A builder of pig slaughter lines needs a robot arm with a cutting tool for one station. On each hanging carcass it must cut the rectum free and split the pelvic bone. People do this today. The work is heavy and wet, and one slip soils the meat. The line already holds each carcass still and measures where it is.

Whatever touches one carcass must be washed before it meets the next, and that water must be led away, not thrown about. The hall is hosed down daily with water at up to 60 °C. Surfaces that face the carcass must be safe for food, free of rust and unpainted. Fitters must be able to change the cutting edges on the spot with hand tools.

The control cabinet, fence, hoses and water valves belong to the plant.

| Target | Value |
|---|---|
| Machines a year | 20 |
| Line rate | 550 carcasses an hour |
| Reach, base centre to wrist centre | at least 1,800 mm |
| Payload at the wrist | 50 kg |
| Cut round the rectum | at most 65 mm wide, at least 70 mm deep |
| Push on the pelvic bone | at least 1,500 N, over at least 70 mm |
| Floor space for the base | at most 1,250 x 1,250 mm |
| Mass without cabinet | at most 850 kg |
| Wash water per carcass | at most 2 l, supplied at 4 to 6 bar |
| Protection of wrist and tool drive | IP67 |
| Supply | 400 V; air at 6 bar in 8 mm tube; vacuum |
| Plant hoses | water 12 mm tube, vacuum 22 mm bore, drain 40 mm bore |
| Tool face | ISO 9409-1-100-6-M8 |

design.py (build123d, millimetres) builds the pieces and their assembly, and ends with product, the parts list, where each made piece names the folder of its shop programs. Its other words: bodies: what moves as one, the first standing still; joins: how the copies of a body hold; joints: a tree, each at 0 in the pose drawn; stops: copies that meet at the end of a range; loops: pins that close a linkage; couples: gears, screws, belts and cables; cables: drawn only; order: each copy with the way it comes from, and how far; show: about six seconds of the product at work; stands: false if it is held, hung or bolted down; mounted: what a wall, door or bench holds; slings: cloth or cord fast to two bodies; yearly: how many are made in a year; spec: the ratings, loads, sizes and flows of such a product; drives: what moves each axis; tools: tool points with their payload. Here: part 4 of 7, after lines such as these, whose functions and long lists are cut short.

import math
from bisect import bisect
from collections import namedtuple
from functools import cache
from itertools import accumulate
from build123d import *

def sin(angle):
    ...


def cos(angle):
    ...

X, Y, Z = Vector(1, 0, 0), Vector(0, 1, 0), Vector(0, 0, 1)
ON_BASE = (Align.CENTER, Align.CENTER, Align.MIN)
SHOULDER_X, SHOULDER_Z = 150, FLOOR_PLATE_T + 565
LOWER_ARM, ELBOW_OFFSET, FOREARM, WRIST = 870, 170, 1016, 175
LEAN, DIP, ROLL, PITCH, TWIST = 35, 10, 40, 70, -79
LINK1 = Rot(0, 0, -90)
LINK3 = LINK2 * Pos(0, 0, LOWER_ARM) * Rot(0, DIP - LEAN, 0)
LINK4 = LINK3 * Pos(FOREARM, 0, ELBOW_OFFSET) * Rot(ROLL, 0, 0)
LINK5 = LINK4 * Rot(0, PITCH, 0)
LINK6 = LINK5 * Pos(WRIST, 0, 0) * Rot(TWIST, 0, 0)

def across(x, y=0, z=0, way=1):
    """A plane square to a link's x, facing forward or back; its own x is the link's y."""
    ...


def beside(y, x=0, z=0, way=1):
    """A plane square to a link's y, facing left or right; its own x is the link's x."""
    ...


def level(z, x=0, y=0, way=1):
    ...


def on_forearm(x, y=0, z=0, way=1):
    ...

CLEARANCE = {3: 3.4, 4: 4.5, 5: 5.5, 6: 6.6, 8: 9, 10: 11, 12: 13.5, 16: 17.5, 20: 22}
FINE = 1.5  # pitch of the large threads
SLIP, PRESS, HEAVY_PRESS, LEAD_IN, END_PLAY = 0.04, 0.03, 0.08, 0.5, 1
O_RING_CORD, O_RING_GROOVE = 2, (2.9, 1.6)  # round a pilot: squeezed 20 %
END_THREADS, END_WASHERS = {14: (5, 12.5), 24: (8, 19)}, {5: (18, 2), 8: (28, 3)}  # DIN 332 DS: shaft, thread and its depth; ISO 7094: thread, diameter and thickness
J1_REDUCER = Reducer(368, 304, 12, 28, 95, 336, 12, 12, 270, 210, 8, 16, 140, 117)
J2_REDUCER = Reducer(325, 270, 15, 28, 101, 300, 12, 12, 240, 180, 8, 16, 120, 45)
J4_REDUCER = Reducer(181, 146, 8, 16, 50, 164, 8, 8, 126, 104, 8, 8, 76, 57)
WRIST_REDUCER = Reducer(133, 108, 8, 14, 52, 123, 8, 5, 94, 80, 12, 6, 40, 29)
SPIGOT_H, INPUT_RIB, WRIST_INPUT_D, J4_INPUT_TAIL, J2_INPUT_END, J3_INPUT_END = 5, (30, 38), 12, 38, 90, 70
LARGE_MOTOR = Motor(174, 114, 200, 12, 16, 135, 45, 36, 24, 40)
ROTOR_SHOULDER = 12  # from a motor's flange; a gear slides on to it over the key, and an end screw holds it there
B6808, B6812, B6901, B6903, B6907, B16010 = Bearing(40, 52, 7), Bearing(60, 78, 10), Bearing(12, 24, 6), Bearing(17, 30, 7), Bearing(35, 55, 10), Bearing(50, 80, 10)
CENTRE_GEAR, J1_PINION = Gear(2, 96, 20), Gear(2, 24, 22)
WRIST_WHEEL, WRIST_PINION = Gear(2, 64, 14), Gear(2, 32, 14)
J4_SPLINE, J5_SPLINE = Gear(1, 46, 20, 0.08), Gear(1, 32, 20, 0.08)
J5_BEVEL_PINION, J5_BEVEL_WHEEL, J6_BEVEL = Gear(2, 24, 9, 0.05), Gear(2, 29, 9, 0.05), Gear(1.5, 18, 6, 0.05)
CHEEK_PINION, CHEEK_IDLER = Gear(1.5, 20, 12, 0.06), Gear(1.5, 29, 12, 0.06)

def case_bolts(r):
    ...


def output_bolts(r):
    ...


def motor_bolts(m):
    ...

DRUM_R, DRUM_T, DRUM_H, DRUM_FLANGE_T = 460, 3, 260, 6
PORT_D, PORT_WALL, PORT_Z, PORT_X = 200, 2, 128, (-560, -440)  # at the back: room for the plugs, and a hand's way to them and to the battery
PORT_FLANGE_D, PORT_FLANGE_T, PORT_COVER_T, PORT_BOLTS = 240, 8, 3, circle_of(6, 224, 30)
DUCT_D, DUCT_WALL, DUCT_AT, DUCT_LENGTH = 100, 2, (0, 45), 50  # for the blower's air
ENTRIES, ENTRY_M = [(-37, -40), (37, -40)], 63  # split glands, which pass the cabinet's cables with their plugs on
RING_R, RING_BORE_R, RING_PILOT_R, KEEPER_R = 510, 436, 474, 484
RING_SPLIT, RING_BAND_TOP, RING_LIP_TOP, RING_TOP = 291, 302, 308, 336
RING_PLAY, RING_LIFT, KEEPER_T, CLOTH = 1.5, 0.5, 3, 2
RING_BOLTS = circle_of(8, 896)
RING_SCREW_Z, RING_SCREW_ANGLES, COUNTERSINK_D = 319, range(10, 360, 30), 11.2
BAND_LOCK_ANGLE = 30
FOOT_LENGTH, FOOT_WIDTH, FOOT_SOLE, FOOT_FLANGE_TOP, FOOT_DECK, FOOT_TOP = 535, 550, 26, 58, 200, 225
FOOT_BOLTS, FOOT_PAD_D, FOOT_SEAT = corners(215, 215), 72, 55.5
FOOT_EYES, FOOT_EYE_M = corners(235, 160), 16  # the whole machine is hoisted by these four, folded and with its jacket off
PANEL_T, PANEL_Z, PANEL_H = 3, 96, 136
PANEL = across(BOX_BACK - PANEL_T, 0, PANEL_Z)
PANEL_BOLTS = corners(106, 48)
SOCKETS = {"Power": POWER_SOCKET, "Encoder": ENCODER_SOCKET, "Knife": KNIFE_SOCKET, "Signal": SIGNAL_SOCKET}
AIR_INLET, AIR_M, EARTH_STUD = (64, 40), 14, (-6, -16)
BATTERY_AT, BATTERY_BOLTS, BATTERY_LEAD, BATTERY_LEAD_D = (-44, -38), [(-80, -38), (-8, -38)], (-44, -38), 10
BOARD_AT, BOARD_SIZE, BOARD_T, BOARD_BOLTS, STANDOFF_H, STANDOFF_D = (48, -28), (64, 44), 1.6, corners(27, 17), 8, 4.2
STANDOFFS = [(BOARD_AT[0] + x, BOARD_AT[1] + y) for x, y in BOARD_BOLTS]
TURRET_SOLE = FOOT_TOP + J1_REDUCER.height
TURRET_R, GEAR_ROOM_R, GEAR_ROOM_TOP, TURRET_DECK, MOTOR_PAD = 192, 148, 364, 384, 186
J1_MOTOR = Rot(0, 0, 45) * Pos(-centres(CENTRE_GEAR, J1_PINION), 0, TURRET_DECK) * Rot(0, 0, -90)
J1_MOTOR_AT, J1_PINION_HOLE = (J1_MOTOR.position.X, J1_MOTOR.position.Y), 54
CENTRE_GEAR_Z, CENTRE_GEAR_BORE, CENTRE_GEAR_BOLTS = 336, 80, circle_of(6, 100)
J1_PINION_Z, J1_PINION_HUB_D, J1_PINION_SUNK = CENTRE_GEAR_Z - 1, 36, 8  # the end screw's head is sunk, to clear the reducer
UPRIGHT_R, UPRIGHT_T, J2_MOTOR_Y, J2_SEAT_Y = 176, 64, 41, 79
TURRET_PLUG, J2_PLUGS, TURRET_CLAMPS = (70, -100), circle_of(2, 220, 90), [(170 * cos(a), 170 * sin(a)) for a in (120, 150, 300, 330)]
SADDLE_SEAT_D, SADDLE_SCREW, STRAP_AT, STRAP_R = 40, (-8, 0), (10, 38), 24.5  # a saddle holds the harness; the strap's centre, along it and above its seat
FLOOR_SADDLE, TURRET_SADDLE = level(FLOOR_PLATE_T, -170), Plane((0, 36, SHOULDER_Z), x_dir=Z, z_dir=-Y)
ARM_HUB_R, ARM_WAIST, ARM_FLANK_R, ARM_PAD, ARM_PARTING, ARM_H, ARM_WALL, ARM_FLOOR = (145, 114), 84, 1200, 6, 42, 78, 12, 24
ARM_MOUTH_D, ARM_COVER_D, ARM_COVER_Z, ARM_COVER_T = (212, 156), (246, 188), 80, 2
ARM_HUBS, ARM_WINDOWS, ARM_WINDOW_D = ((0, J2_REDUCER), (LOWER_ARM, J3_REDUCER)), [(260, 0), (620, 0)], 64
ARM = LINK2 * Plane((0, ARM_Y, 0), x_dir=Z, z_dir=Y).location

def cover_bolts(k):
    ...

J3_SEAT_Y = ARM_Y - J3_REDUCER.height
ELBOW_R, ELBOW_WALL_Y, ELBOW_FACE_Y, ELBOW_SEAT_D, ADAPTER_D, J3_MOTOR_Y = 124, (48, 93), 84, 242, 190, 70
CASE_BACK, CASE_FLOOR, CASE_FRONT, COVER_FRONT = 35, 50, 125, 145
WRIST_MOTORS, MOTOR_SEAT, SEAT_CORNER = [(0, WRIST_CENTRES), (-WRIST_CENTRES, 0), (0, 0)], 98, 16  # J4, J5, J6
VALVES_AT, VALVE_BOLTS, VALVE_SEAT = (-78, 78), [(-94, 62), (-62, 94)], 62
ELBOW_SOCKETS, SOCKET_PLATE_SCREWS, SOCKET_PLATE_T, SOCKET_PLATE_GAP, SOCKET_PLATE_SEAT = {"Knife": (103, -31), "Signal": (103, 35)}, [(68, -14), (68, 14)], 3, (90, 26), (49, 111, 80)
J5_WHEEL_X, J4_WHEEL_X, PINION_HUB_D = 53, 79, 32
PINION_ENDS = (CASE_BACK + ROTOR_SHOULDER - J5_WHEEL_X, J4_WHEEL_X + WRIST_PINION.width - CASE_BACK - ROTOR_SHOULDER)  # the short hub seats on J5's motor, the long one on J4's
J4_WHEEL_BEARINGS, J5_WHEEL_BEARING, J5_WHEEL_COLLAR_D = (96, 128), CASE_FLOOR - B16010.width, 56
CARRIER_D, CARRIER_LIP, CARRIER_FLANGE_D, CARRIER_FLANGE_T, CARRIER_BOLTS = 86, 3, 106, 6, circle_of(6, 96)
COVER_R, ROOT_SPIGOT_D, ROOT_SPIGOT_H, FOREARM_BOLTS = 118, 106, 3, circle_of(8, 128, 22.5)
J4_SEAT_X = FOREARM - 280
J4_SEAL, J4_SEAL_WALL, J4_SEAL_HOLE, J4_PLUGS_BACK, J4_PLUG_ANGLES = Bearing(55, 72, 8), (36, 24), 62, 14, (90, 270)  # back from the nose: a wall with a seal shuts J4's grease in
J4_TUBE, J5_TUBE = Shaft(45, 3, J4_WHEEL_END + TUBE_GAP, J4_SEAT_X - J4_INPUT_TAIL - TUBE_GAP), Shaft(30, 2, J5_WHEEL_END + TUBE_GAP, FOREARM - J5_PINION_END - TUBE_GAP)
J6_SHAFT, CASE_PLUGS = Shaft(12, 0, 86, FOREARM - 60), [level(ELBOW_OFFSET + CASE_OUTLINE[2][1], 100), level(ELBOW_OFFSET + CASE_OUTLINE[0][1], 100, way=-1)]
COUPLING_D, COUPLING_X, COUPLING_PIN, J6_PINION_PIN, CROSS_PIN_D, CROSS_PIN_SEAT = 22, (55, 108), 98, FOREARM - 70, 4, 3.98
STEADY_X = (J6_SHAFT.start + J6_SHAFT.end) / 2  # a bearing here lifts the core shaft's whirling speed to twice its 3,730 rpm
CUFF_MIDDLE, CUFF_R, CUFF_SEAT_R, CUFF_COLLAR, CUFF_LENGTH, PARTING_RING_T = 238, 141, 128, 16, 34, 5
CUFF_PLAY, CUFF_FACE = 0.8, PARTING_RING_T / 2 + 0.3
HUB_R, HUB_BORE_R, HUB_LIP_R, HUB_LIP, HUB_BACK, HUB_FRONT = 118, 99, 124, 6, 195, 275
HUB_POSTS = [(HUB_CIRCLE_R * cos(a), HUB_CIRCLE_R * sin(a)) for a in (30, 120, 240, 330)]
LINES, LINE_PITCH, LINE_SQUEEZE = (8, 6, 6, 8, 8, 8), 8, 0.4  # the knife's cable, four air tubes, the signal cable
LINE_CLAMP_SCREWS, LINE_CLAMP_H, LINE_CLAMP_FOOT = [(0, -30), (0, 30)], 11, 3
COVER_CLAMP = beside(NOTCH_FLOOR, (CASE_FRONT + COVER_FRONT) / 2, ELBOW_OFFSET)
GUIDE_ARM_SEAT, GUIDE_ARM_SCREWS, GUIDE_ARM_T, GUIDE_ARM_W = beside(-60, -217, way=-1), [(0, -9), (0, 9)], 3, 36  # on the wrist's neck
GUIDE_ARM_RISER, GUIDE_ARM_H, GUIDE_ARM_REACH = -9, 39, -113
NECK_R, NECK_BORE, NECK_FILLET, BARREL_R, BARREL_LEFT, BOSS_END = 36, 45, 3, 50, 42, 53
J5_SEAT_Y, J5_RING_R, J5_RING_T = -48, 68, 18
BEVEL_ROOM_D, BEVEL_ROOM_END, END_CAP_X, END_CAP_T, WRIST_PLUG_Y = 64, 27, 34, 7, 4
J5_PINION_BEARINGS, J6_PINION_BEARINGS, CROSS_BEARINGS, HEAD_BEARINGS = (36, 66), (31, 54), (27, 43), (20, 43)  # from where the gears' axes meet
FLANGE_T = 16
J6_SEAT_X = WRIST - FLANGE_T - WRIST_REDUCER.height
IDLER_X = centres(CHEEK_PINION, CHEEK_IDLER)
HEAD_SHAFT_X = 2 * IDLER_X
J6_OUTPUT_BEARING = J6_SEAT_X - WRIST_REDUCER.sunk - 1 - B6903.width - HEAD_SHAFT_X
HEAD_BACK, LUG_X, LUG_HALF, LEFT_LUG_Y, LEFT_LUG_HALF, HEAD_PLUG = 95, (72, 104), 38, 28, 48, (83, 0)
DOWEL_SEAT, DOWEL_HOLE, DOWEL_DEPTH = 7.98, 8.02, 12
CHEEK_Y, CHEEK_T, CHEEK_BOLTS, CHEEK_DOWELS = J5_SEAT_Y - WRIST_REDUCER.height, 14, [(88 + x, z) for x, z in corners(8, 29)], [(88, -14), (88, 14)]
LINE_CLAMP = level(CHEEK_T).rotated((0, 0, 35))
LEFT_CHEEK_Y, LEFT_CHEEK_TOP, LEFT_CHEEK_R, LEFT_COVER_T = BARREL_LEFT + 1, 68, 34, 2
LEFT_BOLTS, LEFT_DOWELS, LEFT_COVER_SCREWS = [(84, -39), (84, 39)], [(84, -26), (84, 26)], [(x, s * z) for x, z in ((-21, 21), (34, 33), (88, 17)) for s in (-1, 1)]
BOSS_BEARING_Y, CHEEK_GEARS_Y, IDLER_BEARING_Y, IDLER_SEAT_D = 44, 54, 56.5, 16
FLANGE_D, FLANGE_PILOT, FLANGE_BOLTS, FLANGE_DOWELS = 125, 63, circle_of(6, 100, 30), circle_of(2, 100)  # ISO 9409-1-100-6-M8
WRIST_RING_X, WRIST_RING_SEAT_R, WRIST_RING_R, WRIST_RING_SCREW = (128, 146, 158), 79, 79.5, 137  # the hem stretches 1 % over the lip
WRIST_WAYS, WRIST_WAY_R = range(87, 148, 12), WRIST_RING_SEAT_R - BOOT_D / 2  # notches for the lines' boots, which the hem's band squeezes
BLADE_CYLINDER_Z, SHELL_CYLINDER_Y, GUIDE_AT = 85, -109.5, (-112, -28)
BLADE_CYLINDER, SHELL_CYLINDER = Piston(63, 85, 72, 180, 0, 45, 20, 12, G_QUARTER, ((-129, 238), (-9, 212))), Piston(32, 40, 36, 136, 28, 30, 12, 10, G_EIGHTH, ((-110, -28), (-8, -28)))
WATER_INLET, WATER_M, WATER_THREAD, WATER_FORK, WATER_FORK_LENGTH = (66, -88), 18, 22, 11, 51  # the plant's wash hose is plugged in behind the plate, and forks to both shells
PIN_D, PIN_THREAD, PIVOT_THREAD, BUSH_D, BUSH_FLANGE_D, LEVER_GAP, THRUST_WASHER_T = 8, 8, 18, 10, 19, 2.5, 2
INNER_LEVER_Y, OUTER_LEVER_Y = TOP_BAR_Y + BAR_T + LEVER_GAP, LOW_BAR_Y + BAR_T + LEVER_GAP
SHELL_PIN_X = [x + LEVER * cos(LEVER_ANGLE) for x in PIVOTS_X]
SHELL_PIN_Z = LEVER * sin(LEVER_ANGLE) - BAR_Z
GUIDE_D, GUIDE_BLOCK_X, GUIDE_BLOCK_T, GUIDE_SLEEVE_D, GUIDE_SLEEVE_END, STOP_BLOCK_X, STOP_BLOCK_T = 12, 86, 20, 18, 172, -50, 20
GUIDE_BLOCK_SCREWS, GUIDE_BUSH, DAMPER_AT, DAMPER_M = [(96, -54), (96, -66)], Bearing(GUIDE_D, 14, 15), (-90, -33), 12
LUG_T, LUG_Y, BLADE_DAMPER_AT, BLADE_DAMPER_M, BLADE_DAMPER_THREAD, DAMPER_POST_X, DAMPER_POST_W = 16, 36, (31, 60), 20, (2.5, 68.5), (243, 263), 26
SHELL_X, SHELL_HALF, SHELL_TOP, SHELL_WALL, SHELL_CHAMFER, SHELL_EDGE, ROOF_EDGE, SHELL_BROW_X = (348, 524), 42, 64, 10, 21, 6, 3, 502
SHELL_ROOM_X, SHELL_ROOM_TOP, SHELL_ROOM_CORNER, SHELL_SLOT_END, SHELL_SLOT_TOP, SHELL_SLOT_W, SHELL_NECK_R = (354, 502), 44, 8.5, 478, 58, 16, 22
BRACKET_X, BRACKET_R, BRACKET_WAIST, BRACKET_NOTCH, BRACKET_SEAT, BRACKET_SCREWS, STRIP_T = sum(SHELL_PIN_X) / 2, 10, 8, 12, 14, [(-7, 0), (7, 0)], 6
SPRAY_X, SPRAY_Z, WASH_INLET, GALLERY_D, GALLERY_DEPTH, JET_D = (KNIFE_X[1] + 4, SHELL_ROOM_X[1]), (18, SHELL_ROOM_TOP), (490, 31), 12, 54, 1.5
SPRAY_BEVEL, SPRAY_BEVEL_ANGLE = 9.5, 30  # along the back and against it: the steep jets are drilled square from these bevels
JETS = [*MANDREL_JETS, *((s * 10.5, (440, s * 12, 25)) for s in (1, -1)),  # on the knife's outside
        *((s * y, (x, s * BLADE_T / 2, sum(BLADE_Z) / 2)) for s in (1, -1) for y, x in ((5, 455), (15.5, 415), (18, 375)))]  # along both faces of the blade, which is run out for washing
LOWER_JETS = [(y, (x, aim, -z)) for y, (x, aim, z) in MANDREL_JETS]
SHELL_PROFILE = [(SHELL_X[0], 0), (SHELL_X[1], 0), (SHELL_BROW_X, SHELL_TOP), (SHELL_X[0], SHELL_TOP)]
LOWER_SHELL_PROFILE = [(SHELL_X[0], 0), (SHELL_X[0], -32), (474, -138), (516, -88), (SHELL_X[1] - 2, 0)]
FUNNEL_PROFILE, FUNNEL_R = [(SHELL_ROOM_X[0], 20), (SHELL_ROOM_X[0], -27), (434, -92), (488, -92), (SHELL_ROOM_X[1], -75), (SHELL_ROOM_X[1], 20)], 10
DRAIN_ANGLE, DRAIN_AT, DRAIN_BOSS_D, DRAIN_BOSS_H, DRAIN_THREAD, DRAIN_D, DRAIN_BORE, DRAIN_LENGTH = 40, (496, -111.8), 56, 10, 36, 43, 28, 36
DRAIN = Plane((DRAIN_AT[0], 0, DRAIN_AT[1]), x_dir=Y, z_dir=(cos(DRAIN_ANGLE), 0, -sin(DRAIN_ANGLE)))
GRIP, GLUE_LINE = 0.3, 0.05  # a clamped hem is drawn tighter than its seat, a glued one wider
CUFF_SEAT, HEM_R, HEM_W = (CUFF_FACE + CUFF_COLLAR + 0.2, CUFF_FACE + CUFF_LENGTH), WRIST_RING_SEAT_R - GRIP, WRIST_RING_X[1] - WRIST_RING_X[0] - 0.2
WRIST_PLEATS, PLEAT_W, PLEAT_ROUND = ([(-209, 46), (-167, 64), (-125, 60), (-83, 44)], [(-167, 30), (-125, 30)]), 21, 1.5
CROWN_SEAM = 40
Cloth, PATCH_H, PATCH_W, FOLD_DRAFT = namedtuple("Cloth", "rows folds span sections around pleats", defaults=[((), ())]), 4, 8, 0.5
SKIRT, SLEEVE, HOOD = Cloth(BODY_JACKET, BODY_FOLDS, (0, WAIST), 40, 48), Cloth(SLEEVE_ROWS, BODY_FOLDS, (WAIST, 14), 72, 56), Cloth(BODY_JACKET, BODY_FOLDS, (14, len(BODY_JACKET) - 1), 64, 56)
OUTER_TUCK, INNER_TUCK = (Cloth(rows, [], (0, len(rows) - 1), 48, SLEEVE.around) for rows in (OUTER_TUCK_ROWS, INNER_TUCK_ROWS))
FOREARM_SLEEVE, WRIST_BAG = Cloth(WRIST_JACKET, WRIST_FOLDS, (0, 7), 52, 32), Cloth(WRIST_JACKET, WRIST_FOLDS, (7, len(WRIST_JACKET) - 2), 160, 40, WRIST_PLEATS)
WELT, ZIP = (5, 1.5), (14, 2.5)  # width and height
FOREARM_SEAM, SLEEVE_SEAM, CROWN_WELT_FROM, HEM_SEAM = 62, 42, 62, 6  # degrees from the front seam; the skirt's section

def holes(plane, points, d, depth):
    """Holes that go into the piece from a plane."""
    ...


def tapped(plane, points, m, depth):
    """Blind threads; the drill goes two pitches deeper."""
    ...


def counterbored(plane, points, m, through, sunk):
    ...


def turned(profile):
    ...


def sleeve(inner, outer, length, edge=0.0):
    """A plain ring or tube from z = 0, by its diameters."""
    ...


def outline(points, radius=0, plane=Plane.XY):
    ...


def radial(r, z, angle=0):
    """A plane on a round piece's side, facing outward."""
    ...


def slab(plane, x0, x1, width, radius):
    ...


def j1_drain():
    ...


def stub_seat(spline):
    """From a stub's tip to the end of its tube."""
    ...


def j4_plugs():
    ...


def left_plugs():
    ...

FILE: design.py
def make_guide_sleeve():
    length, seat, r = GUIDE_SLEEVE_END - GUIDE_BLOCK_X, (GUIDE_SLEEVE_D - SLIP) / 2, GUIDE_SLEEVE_D / 2 + 0.5
    return turned([(GUIDE_BUSH.outer / 2, 0), (seat - 0.5, 0), (seat, 1), (seat, GUIDE_BLOCK_T), (r, GUIDE_BLOCK_T), (r, length - 0.5), (r - 0.5, length), (GUIDE_BUSH.outer / 2, length)])


def make_stop_block():
    """Rides on the guide rod's tail; its damper meets the plate as the shells shut."""
    (y0, z), (y1, _) = GUIDE_AT, DAMPER_AT
    with BuildPart() as part:
        extrude(outline([(y0 - 24, z - 17), (y1 + 12, z - 17), (y1 + 12, z + 20), (y0 - 24, z + 20)], 1.5), STOP_BLOCK_T)
        holes(level(STOP_BLOCK_T), [(SHELL_CYLINDER_Y, 0)], SHELL_CYLINDER.outer + 3, STOP_BLOCK_T)
        holes(level(STOP_BLOCK_T), [GUIDE_AT], CLEARANCE[6], STOP_BLOCK_T)
        holes(level(STOP_BLOCK_T), [DAMPER_AT], DAMPER_M, STOP_BLOCK_T)
    return part.part


def make_damper():
    """Drawn with its plunger pushed in; z = 0 is the plunger's tip."""
    return turned([(0, -108), (4, -108), (4, -100), (DAMPER_M / 2, -100), (DAMPER_M / 2, -8), (2, -8), (2, -5), (4.5, -5), (4.5, 0), (0, 0)])


def make_blade_damper():
    """Drawn with its plunger pushed in, as the end of the stroke leaves it, simplified; z = 0 is the plunger's tip."""
    r, (front, back) = BLADE_DAMPER_M / 2, BLADE_DAMPER_THREAD
    return turned([(0, -back - 6), (8, -back - 6), (8, -back), (r, -back), (r, -front), (3, -front), (3, 0), (0, 0)])


def bracket(length):
    """Carries a shell's two pins clear of its side."""
    half = (SHELL_PIN_X[1] - SHELL_PIN_X[0]) / 2
    with BuildPart() as part:
        with BuildSketch() as section:
            Rectangle(2 * half, 2 * BRACKET_WAIST)
            with Locations((-half, 0), (half, 0)):
                Circle(BRACKET_R)
            fillet([v for v in section.vertices() if abs(abs(v.Y) - BRACKET_WAIST) < 0.01], 9)
        extrude(amount=length)
        with BuildSketch(level(length)):
            Rectangle(2 * (half - BRACKET_R), 2 * BRACKET_R)
        extrude(amount=-BRACKET_NOTCH, mode=Mode.SUBTRACT)
        tapped(level(length), [(-half, 0), (half, 0)], 6, 12)
        counterbored(level(length), BRACKET_SCREWS, 5, length, length - BRACKET_SEAT)
    return part.part


def make_upper_bracket():
    return bracket(OUTER_LEVER_Y - LEVER_GAP - SHELL_HALF)


def make_lower_bracket():
    return bracket(INNER_LEVER_Y - LEVER_GAP - SHELL_HALF)


def make_backing_strip():
    with BuildPart() as part:
        extrude(slab(Plane.XY, -20, 20, 14, 3), STRIP_T)
        holes(level(STRIP_T), BRACKET_SCREWS, 5, STRIP_T)
    return part.part


# ======== Tool: the shells, between which knife, mandrel and blade are washed


def wash_inlet(up, y=SHELL_HALF):
    return beside(y, WASH_INLET[0], math.copysign(WASH_INLET[1], up))


def shell_openings(z):
    holes(wash_inlet(z), [(0, 0)], WATER_M + 0.5, SHELL_WALL + 4)
    holes(across(SHELL_ROOM_X[0] + 1), [(0, 0)], 2 * SHELL_NECK_R, SHELL_ROOM_X[0] - SHELL_X[0] + 1)
    for way in (1, -1):
        holes(beside(way * SHELL_HALF, BRACKET_X, z, way), BRACKET_SCREWS, CLEARANCE[5], SHELL_WALL + 1)


def upper_shell_profile():
    with BuildSketch(Plane.XZ) as sketch:
        add(outline(SHELL_PROFILE))
        fillet(sketch.vertices().group_by(Axis.Y)[-1], ROOF_EDGE)
    return sketch.sketch


def make_upper_shell():
    (x0, x1), half, room = SHELL_X, SHELL_HALF, SHELL_HALF - SHELL_WALL
    with BuildPart() as roof:
        extrude(slab(Plane.XY, x0 - 1, x1 + 1, 2 * half, 0), SHELL_TOP)
        chamfer(roof.edges().filter_by(Axis.X).group_by(Axis.Z)[-1], SHELL_CHAMFER)
    with BuildPart() as part:
        extrude(outline(SHELL_PROFILE, plane=Plane.XZ), half, both=True)
        fillet([e for e in part.edges() if abs(e.center().Y) > 1 and 1 < e.center().Z < SHELL_TOP - 1], SHELL_EDGE)
        add(roof.part, mode=Mode.INTERSECT)
        extrude(upper_shell_profile(), half, both=True, mode=Mode.INTERSECT)
        extrude(slab(Plane.XY, *SHELL_ROOM_X, 2 * room, SHELL_ROOM_CORNER), SHELL_ROOM_TOP, mode=Mode.SUBTRACT)
        extrude(slab(Plane.XY, x0 - SHELL_SLOT_W, SHELL_SLOT_END, SHELL_SLOT_W, SHELL_SLOT_W / 2 - 1.5), SHELL_SLOT_TOP, mode=Mode.SUBTRACT)
        shell_openings(SHELL_PIN_Z)
    return part.part


def jet(y, aim):
    """A plane in the gallery that faces what the jet washes."""
    start = wash_inlet(aim[2], y).origin
    return Plane(start, z_dir=Vector(aim) - start)


def spray_plan(z):
    (x0, x1), half = SPRAY_X, SHELL_HALF - SHELL_WALL
    with BuildSketch(level(z)) as sketch:
        add(outline([(x0, 0.5 - half), (x1, 0.5 - half), (x1, half), (x0, half)]))
        fillet(sketch.vertices().group_by(Axis.X)[-1], FUNNEL_R + 0.5)
    return sketch.sketch


def spray_head(up, jets, bevelled):
    """The union screws into it through the shell's wall. The back's edges at the given heights are bevelled; the inner bevel also passes the knife as the shell opens."""
    (z0, z1), inlet = SPRAY_Z, wash_inlet(up, SHELL_HALF - SHELL_WALL)
    with BuildPart() as part:
        extrude(spray_plan(up * z0), up * (z1 - z0))
        for z in bevelled:
            back = part.faces().sort_by(Axis.X)[0]
            chamfer(back.edges().sort_by_distance((SPRAY_X[0], 0, up * z))[0], SPRAY_BEVEL, angle=SPRAY_BEVEL_ANGLE, reference=back)
        holes(inlet, [(0, 0)], WATER_M, WATER_THREAD - SHELL_WALL + 1)
        holes(inlet, [(0, 0)], WATER_M - 1, WATER_THREAD - SHELL_WALL + 3)
        holes(inlet, [(0, 0)], GALLERY_D, GALLERY_DEPTH)
        for y, aim in jets:
            holes(jet(y, aim).offset(20), [(0, 0)], JET_D, 20)
    return part.part


def make_spray_head():
    return spray_head(1, JETS, SPRAY_Z)


def make_lower_spray_head():
    return spray_head(-1, LOWER_JETS, SPRAY_Z[:1])


def funnel():
    with BuildPart() as part:
        extrude(outline(FUNNEL_PROFILE, plane=Plane.XZ), SHELL_HALF - SHELL_WALL, both=True)
        fillet([e for e in part.edges() if e.center().Z < FUNNEL_PROFILE[0][1]], FUNNEL_R)
    return part.part


def make_lower_shell():
    with BuildPart() as part:
        extrude(outline(LOWER_SHELL_PROFILE, plane=Plane.XZ), SHELL_HALF, both=True)
        fillet([e for e in part.edges() if e.center().Z < -1], SHELL_EDGE)
        with Locations(DRAIN.location):
            Cylinder(DRAIN_BOSS_D / 2, DRAIN_BOSS_H, align=ON_BASE)
        add(funnel(), mode=Mode.SUBTRACT)
        holes(DRAIN.offset(DRAIN_BOSS_H), [(0, 0)], DRAIN_THREAD, 16)
        holes(DRAIN.offset(DRAIN_BOSS_H), [(0, 0)], DRAIN_THREAD - FINE, 62)
        shell_openings(-SHELL_PIN_Z)
    return part.part


def make_drain_spigot():
    """Ribbed for the plant's drain hose of 40 bore."""
    r, thread, inside = DRAIN_D / 2, DRAIN_THREAD / 2, DRAIN_BORE / 2
    ribs = [p for z in range(12, DRAIN_LENGTH - 3, 5) for p in ((r, z), (r - 1, z), (r - 1, z + 2), (r, z + 2))]
    return turned([(inside, -14), (thread - 1, -14), (thread, -13), (thread, -3), (thread - 1.1, -3), (thread - 1.1, 0), (r, 0), *ribs, (r, DRAIN_LENGTH - 1), (r - 1, DRAIN_LENGTH), (inside, DRAIN_LENGTH)])


# ======== Jacket: coated fabric, in left and right panels
# The long seams lie on the middle plane, where the pads end


def between(rows, u):
    """The row at u, on curves that pass through the given rows and never overshoot them."""
    k = min(int(u), len(rows) - 2)
    t = u - k

    def slope(i, c):
        p, q = (rows[j][c] - rows[j - 1][c] for j in (max(i, 1), min(i + 1, len(rows) - 1)))
        return 2 * p * q / (p + q) if p * q > 0 else 0

    return [(1 + 2 * t) * (1 - t) ** 2 * rows[k][c] + t * (1 - t) ** 2 * slope(k, c) + t * t * (3 - 2 * t) * rows[k + 1][c] + t * t * (t - 1) * slope(k + 1, c) for c in range(len(rows[0]))]


def cloth_point(row, angle):
    x0, z0, x1, z1, right, left, full, front_left = row
    c, s, n = cos(angle), sin(angle), front_left if 0 < angle < 90 else full
    r = (abs(c) ** n + abs(s) ** n) ** (-1 / n)
    return ((x0 + x1 + (x0 - x1) * c * r) / 2, (left if angle > 0 else right) * s * r, (z0 + z1 + (z0 - z1) * c * r) / 2)


def creases(rows, folds):
    """Points along each fold, with its depth there; it dies out toward its ends."""
    lines = []
    for depth, width, line in folds:
        steps = 24 * (len(line) - 1)
        spots = [between(line, k / 24) for k in range(steps + 1)]
        lines.append((width, [(cloth_point(between(rows, u), a), depth * min(1, k / 20, (steps - k) / 20)) for k, (a, u) in enumerate(spots)]))
    return lines


def sunk(lines, point):
    total = 0
    for width, line in lines:
        if min(math.dist(point, p) for p, _ in line[::12]) < 8 * width + 60:
            off, depth = min((math.dist(point, p), depth) for p, depth in line)
            total += depth * (0.6 * math.exp(-(off / width) ** 2) + 0.4 * math.exp(-(off / width / 2.6) ** 2))
    return total


def pleated(point, row, pleats):
    """Draws a point of the row in toward its middle, as far as the pleats draw in the seam on that side."""
    front, rear = Vector(row[0], 0, row[1]), Vector(row[2], 0, row[3])
    half = (front - rear) / 2
    share = (point - rear - half).dot(half) / half.length ** 2
    x, seam = (front.X, pleats[0]) if share > 0 else (rear.X, pleats[1])
    tuck = sum(depth / 2 * (1 + math.tanh(PLEAT_ROUND * cos(180 * (x - at) / PLEAT_W)) / math.tanh(PLEAT_ROUND)) for at, depth in seam if abs(x - at) < PLEAT_W)
    return point - half.normalized() * share * tuck


def cloth_sections(cloth, side):
    """Points on the inner and the outer face of the panel on that side of y = 0, in sections that lie closer where the rows and the pleats do."""
    rows, folds, (first, final), count, around, pleats = cloth
    steps = 100 if pleats[0] else 20
    fine = [k / steps for k in range(steps * first, steps * final + 1)]
    marks = [[tuple(pleated(Vector(cloth_point(row, a)), row, pleats)) for a in range(-135, 181, 45)] for row in (between(rows, u) for u in fine)]
    run = [0, *accumulate(sum(map(math.dist, a, b)) + 320 / steps for a, b in zip(marks, marks[1:]))]
    levels, lines = [], creases(rows, folds)
    for s in (run[-1] * k / count for k in range(count + 1)):
        i = min(bisect(run, s), len(run) - 1) - 1
        levels.append(between(rows, fine[i] + (s - run[i]) / (run[i + 1] - run[i]) / steps))
    smooth = [[Vector(cloth_point(row, side * 180 * j / around)) for j in range(around + 1)] for row in levels]
    depths = [[sunk(lines, tuple(p)) for p in row] for row in smooth]

    def outward(net, i, j):
        round_it = net[i][j + 1] - net[i][j - 1] if 0 < j < around else Y * (side if j == 0 else -side)
        onward = net[i + 1][j] - net[i - 1][j] if 0 < i < count else (net[i][0] - net[i][-1]).cross(Y)
        return round_it.cross(onward).normalized() * side

    def depth(i, j):
        if i in (0, count):
            return 0
        beside_it = (j - 1, j, j, j + 1) if 0 < j < around else (j,) * 4
        return sum(depths[a][b] for a in (i - 1, i, i, i + 1) for b in beside_it) / 16 * min(1, i / 4, (count - i) / 4)

    inner = [[p - outward(smooth, i, j) * depth(i, j) for j, p in enumerate(row)] for i, row in enumerate(smooth)]
    # Near the seams no fold overhangs, so that the panel comes off its pad
    for seam, way in ((0, 1), (around, -1)):
        for j in range(seam + way, seam + way * (around // 4), way):
            for i in range(1, count):
                away = Y.cross(inner[i + 1][j - way] - inner[i - 1][j - way]).normalized() * way
                inner[i][j] -= away * max(0, (inner[i][j] - inner[i][j - way]).dot(away) + FOLD_DRAFT)
    inner = [[pleated(p, row, pleats) for p in points] for row, points in zip(levels, inner)]
    return inner, [[p + outward(inner, i, j) * CLOTH for j, p in enumerate(row)] for i, row in enumerate(inner)]


def curves(points):
    """A smooth line from seam to seam, a patch's width at a time; it leaves each seam square to it."""
    padded = [Vector(points[1].X, -points[1].Y, points[1].Z), *points, Vector(points[-2].X, -points[-2].Y, points[-2].Z)]
    slopes = [(b - a) / 2 for a, b in zip(padded, padded[2:])]
    return [Edge.make_spline(points[j:j + PATCH_W + 1], [slopes[j], slopes[j + PATCH_W]], parameters=list(range(PATCH_W + 1)), scale=False) for j in range(0, len(points) - 1, PATCH_W)]


def lofted(sections):
    """A solid through closed sections, a patch's height at a time."""
    patches = [face for k in range(0, len(sections) - 1, PATCH_H) for face in Shell.make_loft(sections[k:k + PATCH_H + 1]).faces()]
    with BuildPart() as part:
        add(Solid(Shell([*patches, Face(sections[0]), Face(sections[-1])])).fix(), clean=False)
    return part.part


def panel(cloth, side):
    return lofted([Wire([*curves(a), Edge.make_line(a[-1], b[-1]), *curves(b[::-1]), Edge.make_line(b[0], a[0])]) for a, b in zip(*cloth_sections(cloth, side))])


def make_skirt_left():
    return panel(SKIRT, 1)


def make_skirt_right():
    return panel(SKIRT, -1)


def make_inner_tuck_left():
    return panel(INNER_TUCK, 1)


def make_inner_tuck_right():
    return panel(INNER_TUCK, -1)


def make_outer_tuck_left():
    return panel(OUTER_TUCK, 1)


def make_outer_tuck_right():
    return panel(OUTER_TUCK, -1)


def make_sleeve_left():
    return panel(SLEEVE, 1)


def make_sleeve_right():
    return panel(SLEEVE, -1)


def make_hood_left():
    return panel(HOOD, 1)


def make_hood_right():
    return panel(HOOD, -1)


def make_forearm_sleeve_left():
    return panel(FOREARM_SLEEVE, 1)


def make_forearm_sleeve_right():
    return panel(FOREARM_SLEEVE, -1)


def make_wrist_bag_left():
    return panel(WRIST_BAG, 1)


def make_wrist_bag_right():
    return panel(WRIST_BAG, -1)


def strip(size, spots):
    """A welt or zip that is sewn on the cloth. spots: points on the inner and the outer face, in a row."""
    (width, height), sections = size, []
    for k, (inner, outer) in enumerate(spots):
        up = (outer - inner).normalized()
        aside = up.cross(spots[min(k + 1, len(spots) - 1)][1] - spots[max(k - 1, 0)][1]).normalized()
        sections.append(Wire.make_polygon([outer + aside * (a * width) + up * z for a, z in ((-0.5, -GRIP), (0.5, -GRIP), (0.3, height), (-0.3, height))]))
    return lofted(sections)


def lengthwise(cloth, angle):
    column = round(cloth.around * angle / 180)
    return [(a[column], b[column]) for a, b in zip(*cloth_sections(cloth, 1))]


def make_forearm_welt():
    return strip(WELT, lengthwise(FOREARM_SLEEVE, FOREARM_SEAM)[PATCH_H:])


def make_sleeve_welt():
    return strip(WELT, lengthwise(SLEEVE, SLEEVE_SEAM))


def make_hem_welt():
    """Runs round the skirt from the rear seam to the rear seam."""
    right, left = (list(zip(*(face[HEM_SEAM] for face in cloth_sections(SKIRT, side)))) for side in (-1, 1))
    return strip(WELT, (right[:0:-1] + left)[PATCH_H:-PATCH_H])


def make_crown_welt(side):
    """Covers the hood's cross seam, from its flank up to the zip."""
    return strip(WELT, list(zip(*(face[CROWN_SEAM] for face in cloth_sections(HOOD, side))))[round(HOOD.around * CROWN_WELT_FROM / 180):-1])


def make_zip():
    """Closes the hood's rear seam, which runs on open under the cuff's clamp: unzipped, the hem goes over the forearm ring."""
    return strip(ZIP, lengthwise(HOOD, 180)[:-2 * PATCH_H])


def make_wrist_hem():
    return sleeve(2 * HEM_R, 2 * (HEM_R + CLOTH), HEM_W)


# ======== Where each copy sits, what it moves with, and the order in which it goes in
# Screws and plugs are locked and sealed with anaerobic compound, and the faces of gear cases get liquid gasket

PLACES, BODIES, JOINS = {}, {"base": []}, []


def last(name):
    return f"{name}-{len(PLACES[name])}"


def place(name, body, where):
    PLACES.setdefault(name, []).append(where)
    BODIES.setdefault(body, []).append(last(name))
    return last(name)


def toward(where, way):
    return [round(v, 6) for v in (where * Pos(way)).position - where.position]


def fit(name, body, where, way=Z, travel=60, **joins):
    """One step. The copies come from `way` in their own frame, along a path, or are laid in place (a word)."""
    places, copies = where if isinstance(where, list) else [where], []
    for p in places:
        copies.append(place(name, body, p))
        JOINS.extend([copies[-1], last(other), kind] for kind, others in joins.items() for other in others.split(", "))
    if isinstance(way, str):
        return [{"put": copies, "in_place": way}]
    if isinstance(way, list):
        return [{"put": copies, "path": [toward(places[0], move) for move in way]}]
    return [{"put": copies, "from": toward(places[0], way), "travel": travel}]


def together(*steps):
    """The parts of one bought unit go in as one."""
    return [{**steps[0][0], "put": [copy for step in steps for copy in step[0]["put"]]}]


def group(name, frame, way, travel, *steps):
    """What is built aside first, and then comes from `way` in the frame, or along a path."""
    coming = {"path": [toward(frame, move) for move in way]} if isinstance(way, list) else {"from": toward(frame, way), "travel": travel}
    return [{"group": name, "steps": [step for some in steps for step in some]}, {"put": ["@" + name], **coming}]


def on(frame, plane, points=((0, 0),)):
    return [frame * plane.location * Pos(*p) for p in points]


def screws(kind, m, length, body, frame, plane, points=((0, 0),)):
    return fit(f"{kind} screw M{m}x{length}", body, on(frame, plane, points), Z, length + 25)


def screws_round(m, length, body, where, points):
    """Screws that are brought in from the side, behind what stands over them."""
    return [step for p in points for step in fit(f"Tensile screw M{m}x{length}", body, where * Pos(*p), [Z * (length + 10), Vector(p).normalized() * 150])]


def bearing(size, where, inner_body, outer_body, way, travel, shaft=None, housing=None, ring_turns=False):
    """It is pressed on its shaft and set in its housing with retaining compound; the other way about where its outer ring turns."""
    on_shaft, in_housing = ("glue", "press") if ring_turns else ("press", "glue")
    inner = fit(f"Inner ring {size}", inner_body, where, way, travel, **({on_shaft: shaft} if shaft else {}))
    return together(inner, fit(f"Outer ring {size}", outer_body, where, way, travel, **({in_housing: housing} if housing else {})))


def motor(size, where, body, rotor_body, turn=0, travel=80, **joins):
    return together(fit(f"{size} stator", body, where, Z, travel), fit(f"{size} brake", body, where), fit(f"{size} encoder", body, where), fit(f"{size} rotor", rotor_body, where * Rot(0, 0, turn), **joins))


def motor_screws(m, length, body, where):
    return screws("Tensile", m.m, length, body, where, level(m.flange), motor_bolts(m))


def reducer(size, where, turn, case_body, output_body, input_body, travel=130, way=Z, input_turn=0):
    return together(fit(f"{size} reducer case", case_body, where, way, travel), fit(f"{size} reducer output", output_body, where * Rot(0, 0, turn)),
                    fit(f"{size} reducer input", input_body, where * Rot(0, 0, input_turn)))


def o_ring(size, body, where):
    return fit(f"{size} O-ring", body, where * Pos(0, 0, O_RING_GROOVE[1] / 2), Z, 20)


def end_screw(kind, m, length, body, where):
    """With its washer; it holds a gear against the shoulder of a motor's shaft."""
    return [*fit(f"End washer M{m}", body, where, Z, 20), *screws(kind, m, length, body, where, level(END_WASHERS[m][1]))]


def clamp_steps(body, where, name="Line clamp"):
    return [*fit(name, body, where, Z, 20), *screws("Button", 4, 8, body, where, level(LINE_CLAMP_FOOT), LINE_CLAMP_SCREWS)]


def plug_steps(body, frame, planes, name="Grease plug"):
    return [step for plane in planes for step in fit(name, body, frame * plane.location, Z, 30)]


def saddle_steps(body, where):
    return [*fit("Saddle", body, where, Z, 20), *screws("Cap", 6, 16, body, where, level(6), [SADDLE_SCREW])]


def case_screws(r, length, body, where):
    return screws("Tensile", r.case_m, length, body, where, level(r.flange), case_bolts(r))


def half_tooth(gear):
    return 180 / gear.teeth


def meshing(where, gear, mate_place, mate):
    """How far a gear is turned in its place so that its teeth fall into the mate's gaps."""
    angles, rolls = [], []
    for own, other in ((where, mate_place), (mate_place, where)):
        to = (own.inverse() * other * Pos(Z)).position
        angles.append(math.degrees(math.atan2(to.Y, to.X)))
        rolls.append(Vector(toward(own, Z.cross(to))))
    return angles[0] + half_tooth(gear) - math.copysign(1, rolls[0].dot(rolls[1])) * angles[1] * mate.teeth / gear.teeth


# ---- Base
J1_SEAT, J2_SEAT, J3_SEAT = LINK1 * level(TURRET_SOLE, way=-1).location, LINK1 * beside(J2_SEAT_Y, SHOULDER_X, SHOULDER_Z).location, LINK3 * beside(J3_SEAT_Y).location
J2_MOTOR, J3_MOTOR = LINK1 * beside(J2_MOTOR_Y, SHOULDER_X, SHOULDER_Z, -1).location * Rot(0, 0, -90), LINK3 * beside(J3_MOTOR_Y, way=-1).location
BACK_PANEL, PORT_FACE = LINK1 * PANEL.location, LINK1 * Plane((PORT_X[0], 0, PORT_Z), x_dir=-Y, z_dir=-X).location
OUTWARD = Rot(180, 0, 0)

DRUM_STEPS = [
    *fit("Floor plate", "base", LINK1),
    *fit("Drum", "base", LINK1, weld="Floor plate"),  # TIG fillets
    *fit("Port", "base", PORT_FACE * OUTWARD, -Z, weld="Drum"),
    *fit("Port flange", "base", PORT_FACE * Pos(0, 0, -PORT_FLANGE_T), weld="Port"),
    *fit("Drum flange", "base", LINK1 * Pos(0, 0, DRUM_H - DRUM_FLANGE_T), weld="Drum"),
    *saddle_steps("base", LINK1 * FLOOR_SADDLE.location),
    *fit("Fixed ring", "base", LINK1),
    *fit("Turning ring", "skirt", LINK1),
    *fit("Ring keeper", "base", LINK1 * Pos(0, 0, RING_LIP_TOP)),
    *screws("Cap", 6, 60, "base", LINK1, level(RING_LIP_TOP + KEEPER_T), RING_BOLTS),
    *fit("Ring band", "skirt", LINK1 * Pos(0, 0, RING_SPLIT + 0.5) * Rot(0, 0, BAND_LOCK_ANGLE), "wound", clamp="Turning ring"),
    *fit("Hoop", "skirt", LINK1),
    *(step for angle in RING_SCREW_ANGLES for step in screws("Countersunk", 5, 25, "skirt", LINK1, radial(RING_R, RING_SCREW_Z, angle))),
]
PANEL_STEPS = group(
    "panel", BACK_PANEL, -Z, 80,
    fit("Connector panel", "base", BACK_PANEL),
    fit("Standoff", "base", on(BACK_PANEL, Plane.XY, STANDOFFS), -Z, 20, press="Connector panel"),
    fit("Battery board", "base", BACK_PANEL * Pos(*BOARD_AT, STANDOFF_H)),
    screws("Cap", 3, 6, "base", BACK_PANEL, level(STANDOFF_H + BOARD_T), STANDOFFS),
    *(fit(f"{name} socket", "base", BACK_PANEL * Pos(*s.at) * OUTWARD) + fit(f"{name} socket nut", "base", BACK_PANEL * Pos(*s.at, PANEL_T)) for name, s in SOCKETS.items()),
    fit("Air union", "base", BACK_PANEL * Pos(*AIR_INLET) * OUTWARD),
    fit("Air union nut", "base", BACK_PANEL * Pos(*AIR_INLET, PANEL_T)),
    fit("Cap screw M6x16", "base", BACK_PANEL * Pos(*EARTH_STUD) * OUTWARD),
    *(fit(name, "base", BACK_PANEL * Pos(*EARTH_STUD, PANEL_T + z) * Rot(0, 0, 180))
      for name, z in (("Toothed washer", 0), ("Earth nut", 0.7), ("Earth lug", 5.9), ("Toothed washer", 6.9), ("Earth nut", 7.6))),
    fit("Battery box", "base", BACK_PANEL * Pos(*BATTERY_AT) * OUTWARD),
    screws("Cap", 3, 6, "base", BACK_PANEL, level(-3, way=-1), [(x, -y) for x, y in BATTERY_BOLTS]))
J1_STEPS = group(
    "turret on foot", LINK1, Z, 400,
    fit("Turret", "turret", LINK1),
    fit("Pipe seal", "turret", LINK1 * Pos(0, 0, GEAR_ROOM_TOP), -Z, 70, press="Turret"),
    fit("Grease plug", "turret", LINK1 * Pos(*TURRET_PLUG, TURRET_DECK), Z, 30),
    o_ring("J1", "turret", J1_SEAT),
    group("J1 reducer", J1_SEAT, Z, 80,
          reducer("J1", J1_SEAT, 0, "turret", "base", "centre gear"),
          fit("Centre gear", "centre gear", LINK1 * Pos(0, 0, CENTRE_GEAR_Z)),
          screws("Tensile", 6, 30, "centre gear", LINK1, level(CENTRE_GEAR_Z + CENTRE_GEAR.width), CENTRE_GEAR_BOLTS)),
    case_screws(J1_REDUCER, 50, "turret", J1_SEAT),
    group("foot", LINK1, -Z, 200,
          fit("Foot", "base", LINK1),
          fit("Cable pipe", "base", LINK1, press="Foot"),
          plug_steps("base", LINK1, [j1_drain().offset(-1)]),
          fit("Eye bolt", "base", on(LINK1, level(FOOT_SEAT), FOOT_EYES), Z, 40),
          PANEL_STEPS,
          screws("Cap", 6, 16, "base", BACK_PANEL, level(0, way=-1), PANEL_BOLTS)),
    screws("Tensile", 16, 55, "base", LINK1, level(FOOT_DECK, way=-1), output_bolts(J1_REDUCER)))

TURRET_STEPS = [
    *screws("Tensile", 20, 55, "base", LINK1, level(FOOT_SEAT), FOOT_BOLTS),
    *group("port cover", PORT_FACE, Z, 40,
           fit("Port cover", "base", PORT_FACE),
           fit("Duct", "base", PORT_FACE * Pos(*DUCT_AT, PORT_COVER_T), weld="Port cover"),
           fit("Split gland", "base", on(PORT_FACE, level(PORT_COVER_T), ENTRIES)),
           fit("Split gland nut", "base", [p * Rot(0, 0, 30) for p in on(PORT_FACE, level(-6), ENTRIES)], -Z)),
    *screws("Cap", 6, 10, "base", PORT_FACE, level(PORT_COVER_T), PORT_BOLTS),
    *saddle_steps("turret", LINK1 * TURRET_SADDLE.location),
    *fit("Grease plug", "turret", on(LINK1, beside(J2_MOTOR_Y, SHOULDER_X, SHOULDER_Z, -1), J2_PLUGS), Z, 30),
    *o_ring("Large motor", "turret", LINK1 * J1_MOTOR),
    *group("J1 motor", LINK1, Z, 420,
           motor("Large", LINK1 * J1_MOTOR, "turret", "J1 rotor", half_tooth(J1_PINION)),
           fit("J1 pinion", "J1 rotor", LINK1 * J1_MOTOR * Pos(0, 0, J1_PINION_Z - TURRET_DECK) * Rot(0, 0, half_tooth(J1_PINION)), -Z),
           end_screw("Button", 8, 20, "J1 rotor", LINK1 * level(J1_PINION_Z + J1_PINION_SUNK, *J1_MOTOR_AT, -1).location)),
    *motor_screws(LARGE_MOTOR, 35, "turret", LINK1 * J1_MOTOR),
    *o_ring("J2", "turret", J2_SEAT),
    *reducer("J2", J2_SEAT, LEAN, "turret", "lower arm", "J2 rotor", 250),
    *case_screws(J2_REDUCER, 50, "turret", J2_SEAT),
    *o_ring("Large motor", "turret", J2_MOTOR),
    # At J2 and J3 the input gear sits on the motor's shaft and comes out with the motor; here it goes in with its reducer
    *motor("Large", J2_MOTOR, "turret", "J2 rotor", 90, 300),
    *motor_screws(LARGE_MOTOR, 35, "turret", J2_MOTOR),
    *screws("Tensile", 8, 100, "J2 rotor", J2_SEAT, level(J2_INPUT_END)),
    *fit("Lower arm", "lower arm", ARM, Z, 350),
    *screws("Tensile", 16, 50, "lower arm", ARM, level(ARM_FLOOR), output_bolts(J2_REDUCER)),
    *fit("Grommet", "lower arm", on(ARM, level(ARM_PAD), ARM_WINDOWS), -Z, 30, snap="Lower arm"),
    *fit("Shoulder cover", "lower arm", ARM * Pos(0, 0, ARM_COVER_Z)),
    *screws("Button", 5, 10, "lower arm", ARM, level(ARM_COVER_Z + ARM_COVER_T), cover_bolts(0)),
]


# ---- Wrist and forearm
def along(x):
    """On the forearm's axis, facing forward."""
    return LINK3 * on_forearm(x).location


def tube_steps(name, tube, spline, travel, **joins):
    """The stubs are TIG-welded on between centres."""
    body, seat = f"{name} tube", stub_seat(spline)
    return group(body, J4_SEAT, -Z, travel,
                 fit(body, body, along(tube.start), **joins),
                 *(fit(f"{name} stub", body, where, -Z, 25, weld=body) for where in (along(tube.start - seat), along(tube.end + seat) * OUTWARD)))


def bearing_pair(shaft, body, where, places, spacer, outer_body, housings, size="6903", b=B6903):
    """Two bearings on a gear's journal, with a spacer between their outer rings."""
    first, second = (where * Pos(0, 0, z) for z in places)
    return [*bearing(size, first, body, outer_body, Z, 70, shaft, housings[0]), *fit(spacer, outer_body, first * Pos(0, 0, b.width), Z, 70),
            *bearing(size, second, body, outer_body, Z, 40, shaft, housings[1])]


def dowel_steps(plane, points):
    return fit("Dowel", "head", on(LINK5, plane.offset(1 - DOWEL_DEPTH), points), Z, 30, press="Wrist head")


BACKWARD = LINK3 * on_forearm(FOREARM, way=-1).location
J4_SEAT, J5_SEAT, J6_SEAT = along(J4_SEAT_X), LINK4 * beside(J5_SEAT_Y, way=-1).location, LINK5 * across(J6_SEAT_X).location
TO_LEFT, TO_RIGHT, HEAD_LEFT = LINK4 * beside(0).location, LINK4 * beside(0, way=-1).location, LINK5 * beside(0).location
TO_FLANGE, ON_FLANGE, CHEEK = LINK5 * across(0).location, LINK6 * across(-FLANGE_T).location, LINK5 * beside(CHEEK_Y, way=-1).location
J5_INPUT_TURN = meshing(TO_RIGHT, J5_BEVEL_WHEEL, BACKWARD, J5_BEVEL_PINION)
CROSS_SHAFT = TO_LEFT * Rot(0, 0, meshing(TO_LEFT, J6_BEVEL, BACKWARD, J6_BEVEL))
IDLER_AXLE, HEAD_BORE, OUTPUT_BORE = HEAD_LEFT * Pos(IDLER_X, 0), HEAD_LEFT * Pos(HEAD_SHAFT_X, 0), TO_FLANGE * Pos(0, 0, HEAD_SHAFT_X)
IDLER = IDLER_AXLE * Rot(0, 0, meshing(IDLER_AXLE, CHEEK_IDLER, CROSS_SHAFT, CHEEK_PINION))
HEAD_SHAFT = HEAD_BORE * Rot(0, 0, meshing(HEAD_BORE, CHEEK_PINION, IDLER, CHEEK_IDLER))
J6_INPUT_TURN = meshing(OUTPUT_BORE, J6_BEVEL, HEAD_SHAFT, J6_BEVEL)
LINE_GUIDE = LINK4 * GUIDE_ARM_SEAT.location * Pos(GUIDE_ARM_REACH, 0, GUIDE_ARM_H)
BOOTS = [TO_FLANGE * Rot(0, 0, angle) * Pos(WRIST_WAY_R, 0, WRIST_RING_X[0]) for angle in WRIST_WAYS]

SHAFT_STEPS = group(
    "wrist shafts", J4_SEAT, Z, 1100,
    fit("J5 bevel pinion", "J5 tube", BACKWARD),
    bearing_pair("J5 bevel pinion", "J5 tube", BACKWARD, J5_PINION_BEARINGS, "Neck spacer", "wrist", [None] * 2, "6808", B6808),
    group("core shaft", J4_SEAT, Z, 1000,
          fit("J6 bevel pinion", "J6 shaft", BACKWARD),
          bearing_pair("J6 bevel pinion", "J6 shaft", BACKWARD, J6_PINION_BEARINGS, "Long spacer", "J5 tube", ["J5 bevel pinion"] * 2),
          fit("J6 shaft", "J6 shaft", along(J6_SHAFT.start), -Z),
          fit("Short cross pin", "J6 shaft", along(J6_PINION_PIN) * radial(-8, 0).location, Z, 30, press="J6 shaft")),
    together(fit("Inner ring 6901", "J6 shaft", along(STEADY_X), -Z, 460, glue="J6 shaft"), fit("Outer ring 6901", "J5 tube", along(STEADY_X))),  # slides on h9 bar
    fit("Bearing sleeve", "J5 tube", along(STEADY_X), -Z, 460, press="Outer ring 6901"),
    fit("J6 coupling", "J6 shaft", along(COUPLING_X[0]) * Rot(0, 0, -90), -Z),
    fit("Long cross pin", "J6 shaft", along(COUPLING_PIN) * radial(-10, 0).location, Z, 30, press="J6 shaft"),
    tube_steps("J5", J5_TUBE, J5_SPLINE, 920, press="Bearing sleeve"))
COVER_STEPS = group(
    "cover", J4_SEAT, Z, 120,
    fit("Gear case cover", "elbow", along(CASE_FRONT)),
    fit("Forearm", "elbow", along(COVER_FRONT)),
    fit("J4 seal", "elbow", along(J4_SEAT_X - J4_SEAL_WALL[1] - J4_SEAL.width), Z, 40, press="Forearm"),
    plug_steps("elbow", along(COVER_FRONT), [plane.offset(-0.5) for plane in j4_plugs()]),
    fit("Bearing carrier", "elbow", along(0), -Z, 30),
    screws("Cap", 5, 16, "elbow", LINK3, on_forearm(CASE_FRONT - CARRIER_FLANGE_T, way=-1), CARRIER_BOLTS),
    screws("Tensile", 10, 30, "elbow", LINK3, on_forearm(CASE_FRONT + 10.5, way=-1), FOREARM_BOLTS),
    group("J4 wheel", J4_SEAT, -Z, 100,
          fit("J4 wheel", "J4 tube", along(J4_WHEEL_X)),
          bearing_pair("J4 wheel", "J4 tube", along(0), J4_WHEEL_BEARINGS, "Wheel spacer", "elbow", ["Bearing carrier"] * 2, "6812", B6812)),
    group("J5 wheel", J4_SEAT, -Z, 60,
          fit("J5 wheel", "J5 tube", along(J5_WHEEL_X)),
          bearing("6808", along(J4_WHEEL_X), "J5 tube", "J4 tube", Z, 30, "J5 wheel", "J4 wheel")))
RING_STEPS = [
    *clamp_steps("elbow", LINK3 * COVER_CLAMP.location),
    *fit("Hub post", "elbow", on(LINK3, on_forearm(COVER_FRONT), HUB_POSTS)),
    *group("forearm ring", J4_SEAT, Z, 650,
           fit("Ring hub", "elbow", along(HUB_BACK)),
           fit("Cuff", "hood", along(CUFF_MIDDLE - CUFF_FACE) * OUTWARD, -Z, 100),
           fit("Parting ring", "elbow", along(CUFF_MIDDLE - PARTING_RING_T / 2)),
           fit("Cuff", "forearm sleeve", along(CUFF_MIDDLE + CUFF_FACE)),
           fit("Hub keeper", "elbow", along(HUB_FRONT))),
    *screws("Cap", 8, 150, "elbow", LINK3, on_forearm(HUB_FRONT + KEEPER_T), HUB_POSTS),
]
WRIST_STEPS = [
    *o_ring("J4", "elbow", J4_SEAT),
    *group("wrist", J4_SEAT, Z, 800,
           fit("Wrist case", "wrist", LINK4),
           reducer("J4", J4_SEAT, ROLL, "elbow", "wrist", "J4 tube", way=-Z),
           screws("Tensile", 8, 60, "wrist", LINK4, across(J4_SEAT_X - FOREARM + 10 - J4_REDUCER.sunk, way=-1), output_bolts(J4_REDUCER)),
           tube_steps("J4", J4_TUBE, J4_SPLINE, 60),
           SHAFT_STEPS),
    *screws_round(J4_REDUCER.case_m, 35, "elbow", J4_SEAT * Pos(0, 0, J4_REDUCER.flange), case_bolts(J4_REDUCER)),
    *plug_steps("elbow", LINK3, CASE_PLUGS),
    *fit("Guide arm", "wrist", LINK4 * GUIDE_ARM_SEAT.location, Z, 30),
    *screws("Button", 5, 12, "wrist", LINK4, GUIDE_ARM_SEAT.offset(GUIDE_ARM_T), GUIDE_ARM_SCREWS),
    *clamp_steps("wrist", LINE_GUIDE, "Line guide"),
    *group("cross shaft", TO_LEFT, Z, 70,
           fit("Cross shaft", "cross shaft", CROSS_SHAFT),
           bearing_pair("Cross shaft", "cross shaft", TO_LEFT, CROSS_BEARINGS, "Short spacer", "wrist", ["Wrist case"] * 2)),
    *fit("Circlip", "wrist", TO_LEFT * Pos(0, 0, CROSS_BEARINGS[1] + B6903.width + 0.05), Z, 30, snap="Wrist case"),
    *o_ring("Wrist", "wrist", J5_SEAT),
    *group("J5 reducer", J5_SEAT, Z, 100,
           reducer("J5", J5_SEAT, -PITCH, "wrist", "head", "J5 input", input_turn=J5_INPUT_TURN),
           fit("J5 bevel wheel", "J5 input", TO_RIGHT * Rot(0, 0, J5_INPUT_TURN), -Z, press="J5 reducer input")),
    *case_screws(WRIST_REDUCER, 25, "wrist", J5_SEAT),
    *fit("End cap", "wrist", LINK4 * across(END_CAP_X).location, Z, 30, press="Wrist case"),
    *plug_steps("wrist", LINK4, [level(way * (BARREL_R - 1), 0, WRIST_PLUG_Y, way) for way in (1, -1)]),
    *group("head", TO_FLANGE, Z, 150,
           fit("Wrist head", "head", LINK5),
           dowel_steps(beside(CHEEK_Y, way=-1), CHEEK_DOWELS), dowel_steps(beside(LEFT_CHEEK_Y), LEFT_DOWELS),
           plug_steps("head", LINK5, [level(way * LUG_HALF, *HEAD_PLUG, way) for way in (1, -1)]),
           o_ring("Wrist", "head", J6_SEAT),
           group("J6 reducer", J6_SEAT, Z, 80,
                 fit("J6 output pinion", "J6 input", OUTPUT_BORE * Rot(0, 0, J6_INPUT_TURN)),
                 bearing("6903", OUTPUT_BORE * Pos(0, 0, J6_OUTPUT_BEARING), "J6 input", "head", Z, 50, "J6 output pinion", "Wrist head"),
                 reducer("J6", J6_SEAT, TWIST, "head", "tool", "J6 input", input_turn=J6_INPUT_TURN)),
           case_screws(WRIST_REDUCER, 25, "head", J6_SEAT),
           group("head shaft", HEAD_LEFT, Z, 70,
                 fit("Head shaft", "head shaft", HEAD_SHAFT),
                 bearing_pair("Head shaft", "head shaft", HEAD_BORE, HEAD_BEARINGS, "Long spacer", "head", ["Wrist head", None])),
           fit("Wrist ring", "head", TO_FLANGE),
           *(screws("Set", 5, 20, "head", TO_FLANGE, radial(WRIST_REDUCER.pilot / 2 + 20, WRIST_RING_SCREW, angle)) for angle in (0, 180)),
           fit("Flange seal", "head", TO_FLANGE * Pos(0, 0, WRIST_RING_X[2]) * OUTWARD, -Z, 20, press="Wrist ring"),
           fit("Tool flange", "tool", ON_FLANGE),
           screws("Tensile", WRIST_REDUCER.m, 16, "tool", ON_FLANGE, level(FLANGE_T - 9), output_bolts(WRIST_REDUCER)),
           fit("Flange dowel", "tool", on(ON_FLANGE, level(FLANGE_T - 10), FLANGE_DOWELS), Z, 30, press="Tool flange")),
    *fit("Cheek plate", "head", CHEEK),
    *screws("Tensile", WRIST_REDUCER.m, 16, "head", CHEEK, level(CHEEK_T - 7), output_bolts(WRIST_REDUCER)),
    *screws("Tensile", 8, 20, "head", CHEEK, level(CHEEK_T - 8), CHEEK_BOLTS),
    *clamp_steps("head", CHEEK * LINE_CLAMP.location),
    *(step for d, where in zip(LINES, BOOTS) for step in fit(f"Line boot {d}", "head", where, X, 20, press="Wrist ring")),
    *group("left cheek", HEAD_LEFT, Z, 50,
           fit("Left cheek", "head", HEAD_LEFT),
           fit("Idler axle", "head", IDLER_AXLE, Z, 30, press="Left cheek"),
           plug_steps("head", HEAD_LEFT, [plane.offset(-0.3) for plane in left_plugs()], "Small grease plug"),
           bearing("6808", HEAD_LEFT * Pos(0, 0, BOSS_BEARING_Y), "wrist", "head", -Z, 20, housing="Left cheek", ring_turns=True)),
    *screws("Tensile", 8, 25, "head", HEAD_LEFT, level(LEFT_CHEEK_Y + 11), LEFT_BOLTS),
    *(step for shaft, where in (("Cross shaft", CROSS_SHAFT), ("Head shaft", HEAD_SHAFT)) for step in fit("Cheek pinion", shaft.lower(), where * Pos(0, 0, CHEEK_GEARS_Y), Z, 30, glue=shaft)),
    *group("idler", HEAD_LEFT, Z, 30,
           fit("Cheek idler", "idler", IDLER * Pos(0, 0, CHEEK_GEARS_Y)),
           bearing("6903", IDLER_AXLE * Pos(0, 0, IDLER_BEARING_Y), "head", "idler", -Z, 20, "Idler axle", "Cheek idler", ring_turns=True)),
    *fit("Cheek cover", "head", HEAD_LEFT * Pos(0, 0, LEFT_CHEEK_TOP), Z, 20),
    *screws("Button", 4, 8, "head", HEAD_LEFT, level(LEFT_CHEEK_TOP + LEFT_COVER_T), LEFT_COVER_SCREWS),
]
WRIST_SEATS = [LINK3 * on_forearm(CASE_BACK, y, z, -1).location * Rot(0, 0, turn) for (y, z), turn in zip(WRIST_MOTORS, (180, -90, -90))]
PINION_TURN, PINION_END = half_tooth(WRIST_PINION), Pos(0, 0, PINION_ENDS[0] - PINION_ENDS[1] - ROTOR_SHOULDER) * OUTWARD
VALVES, SOCKET_PLATE = LINK3 * on_forearm(CASE_BACK, *VALVES_AT, -1).location, along(CASE_BACK - SOCKET_PLATE_T)
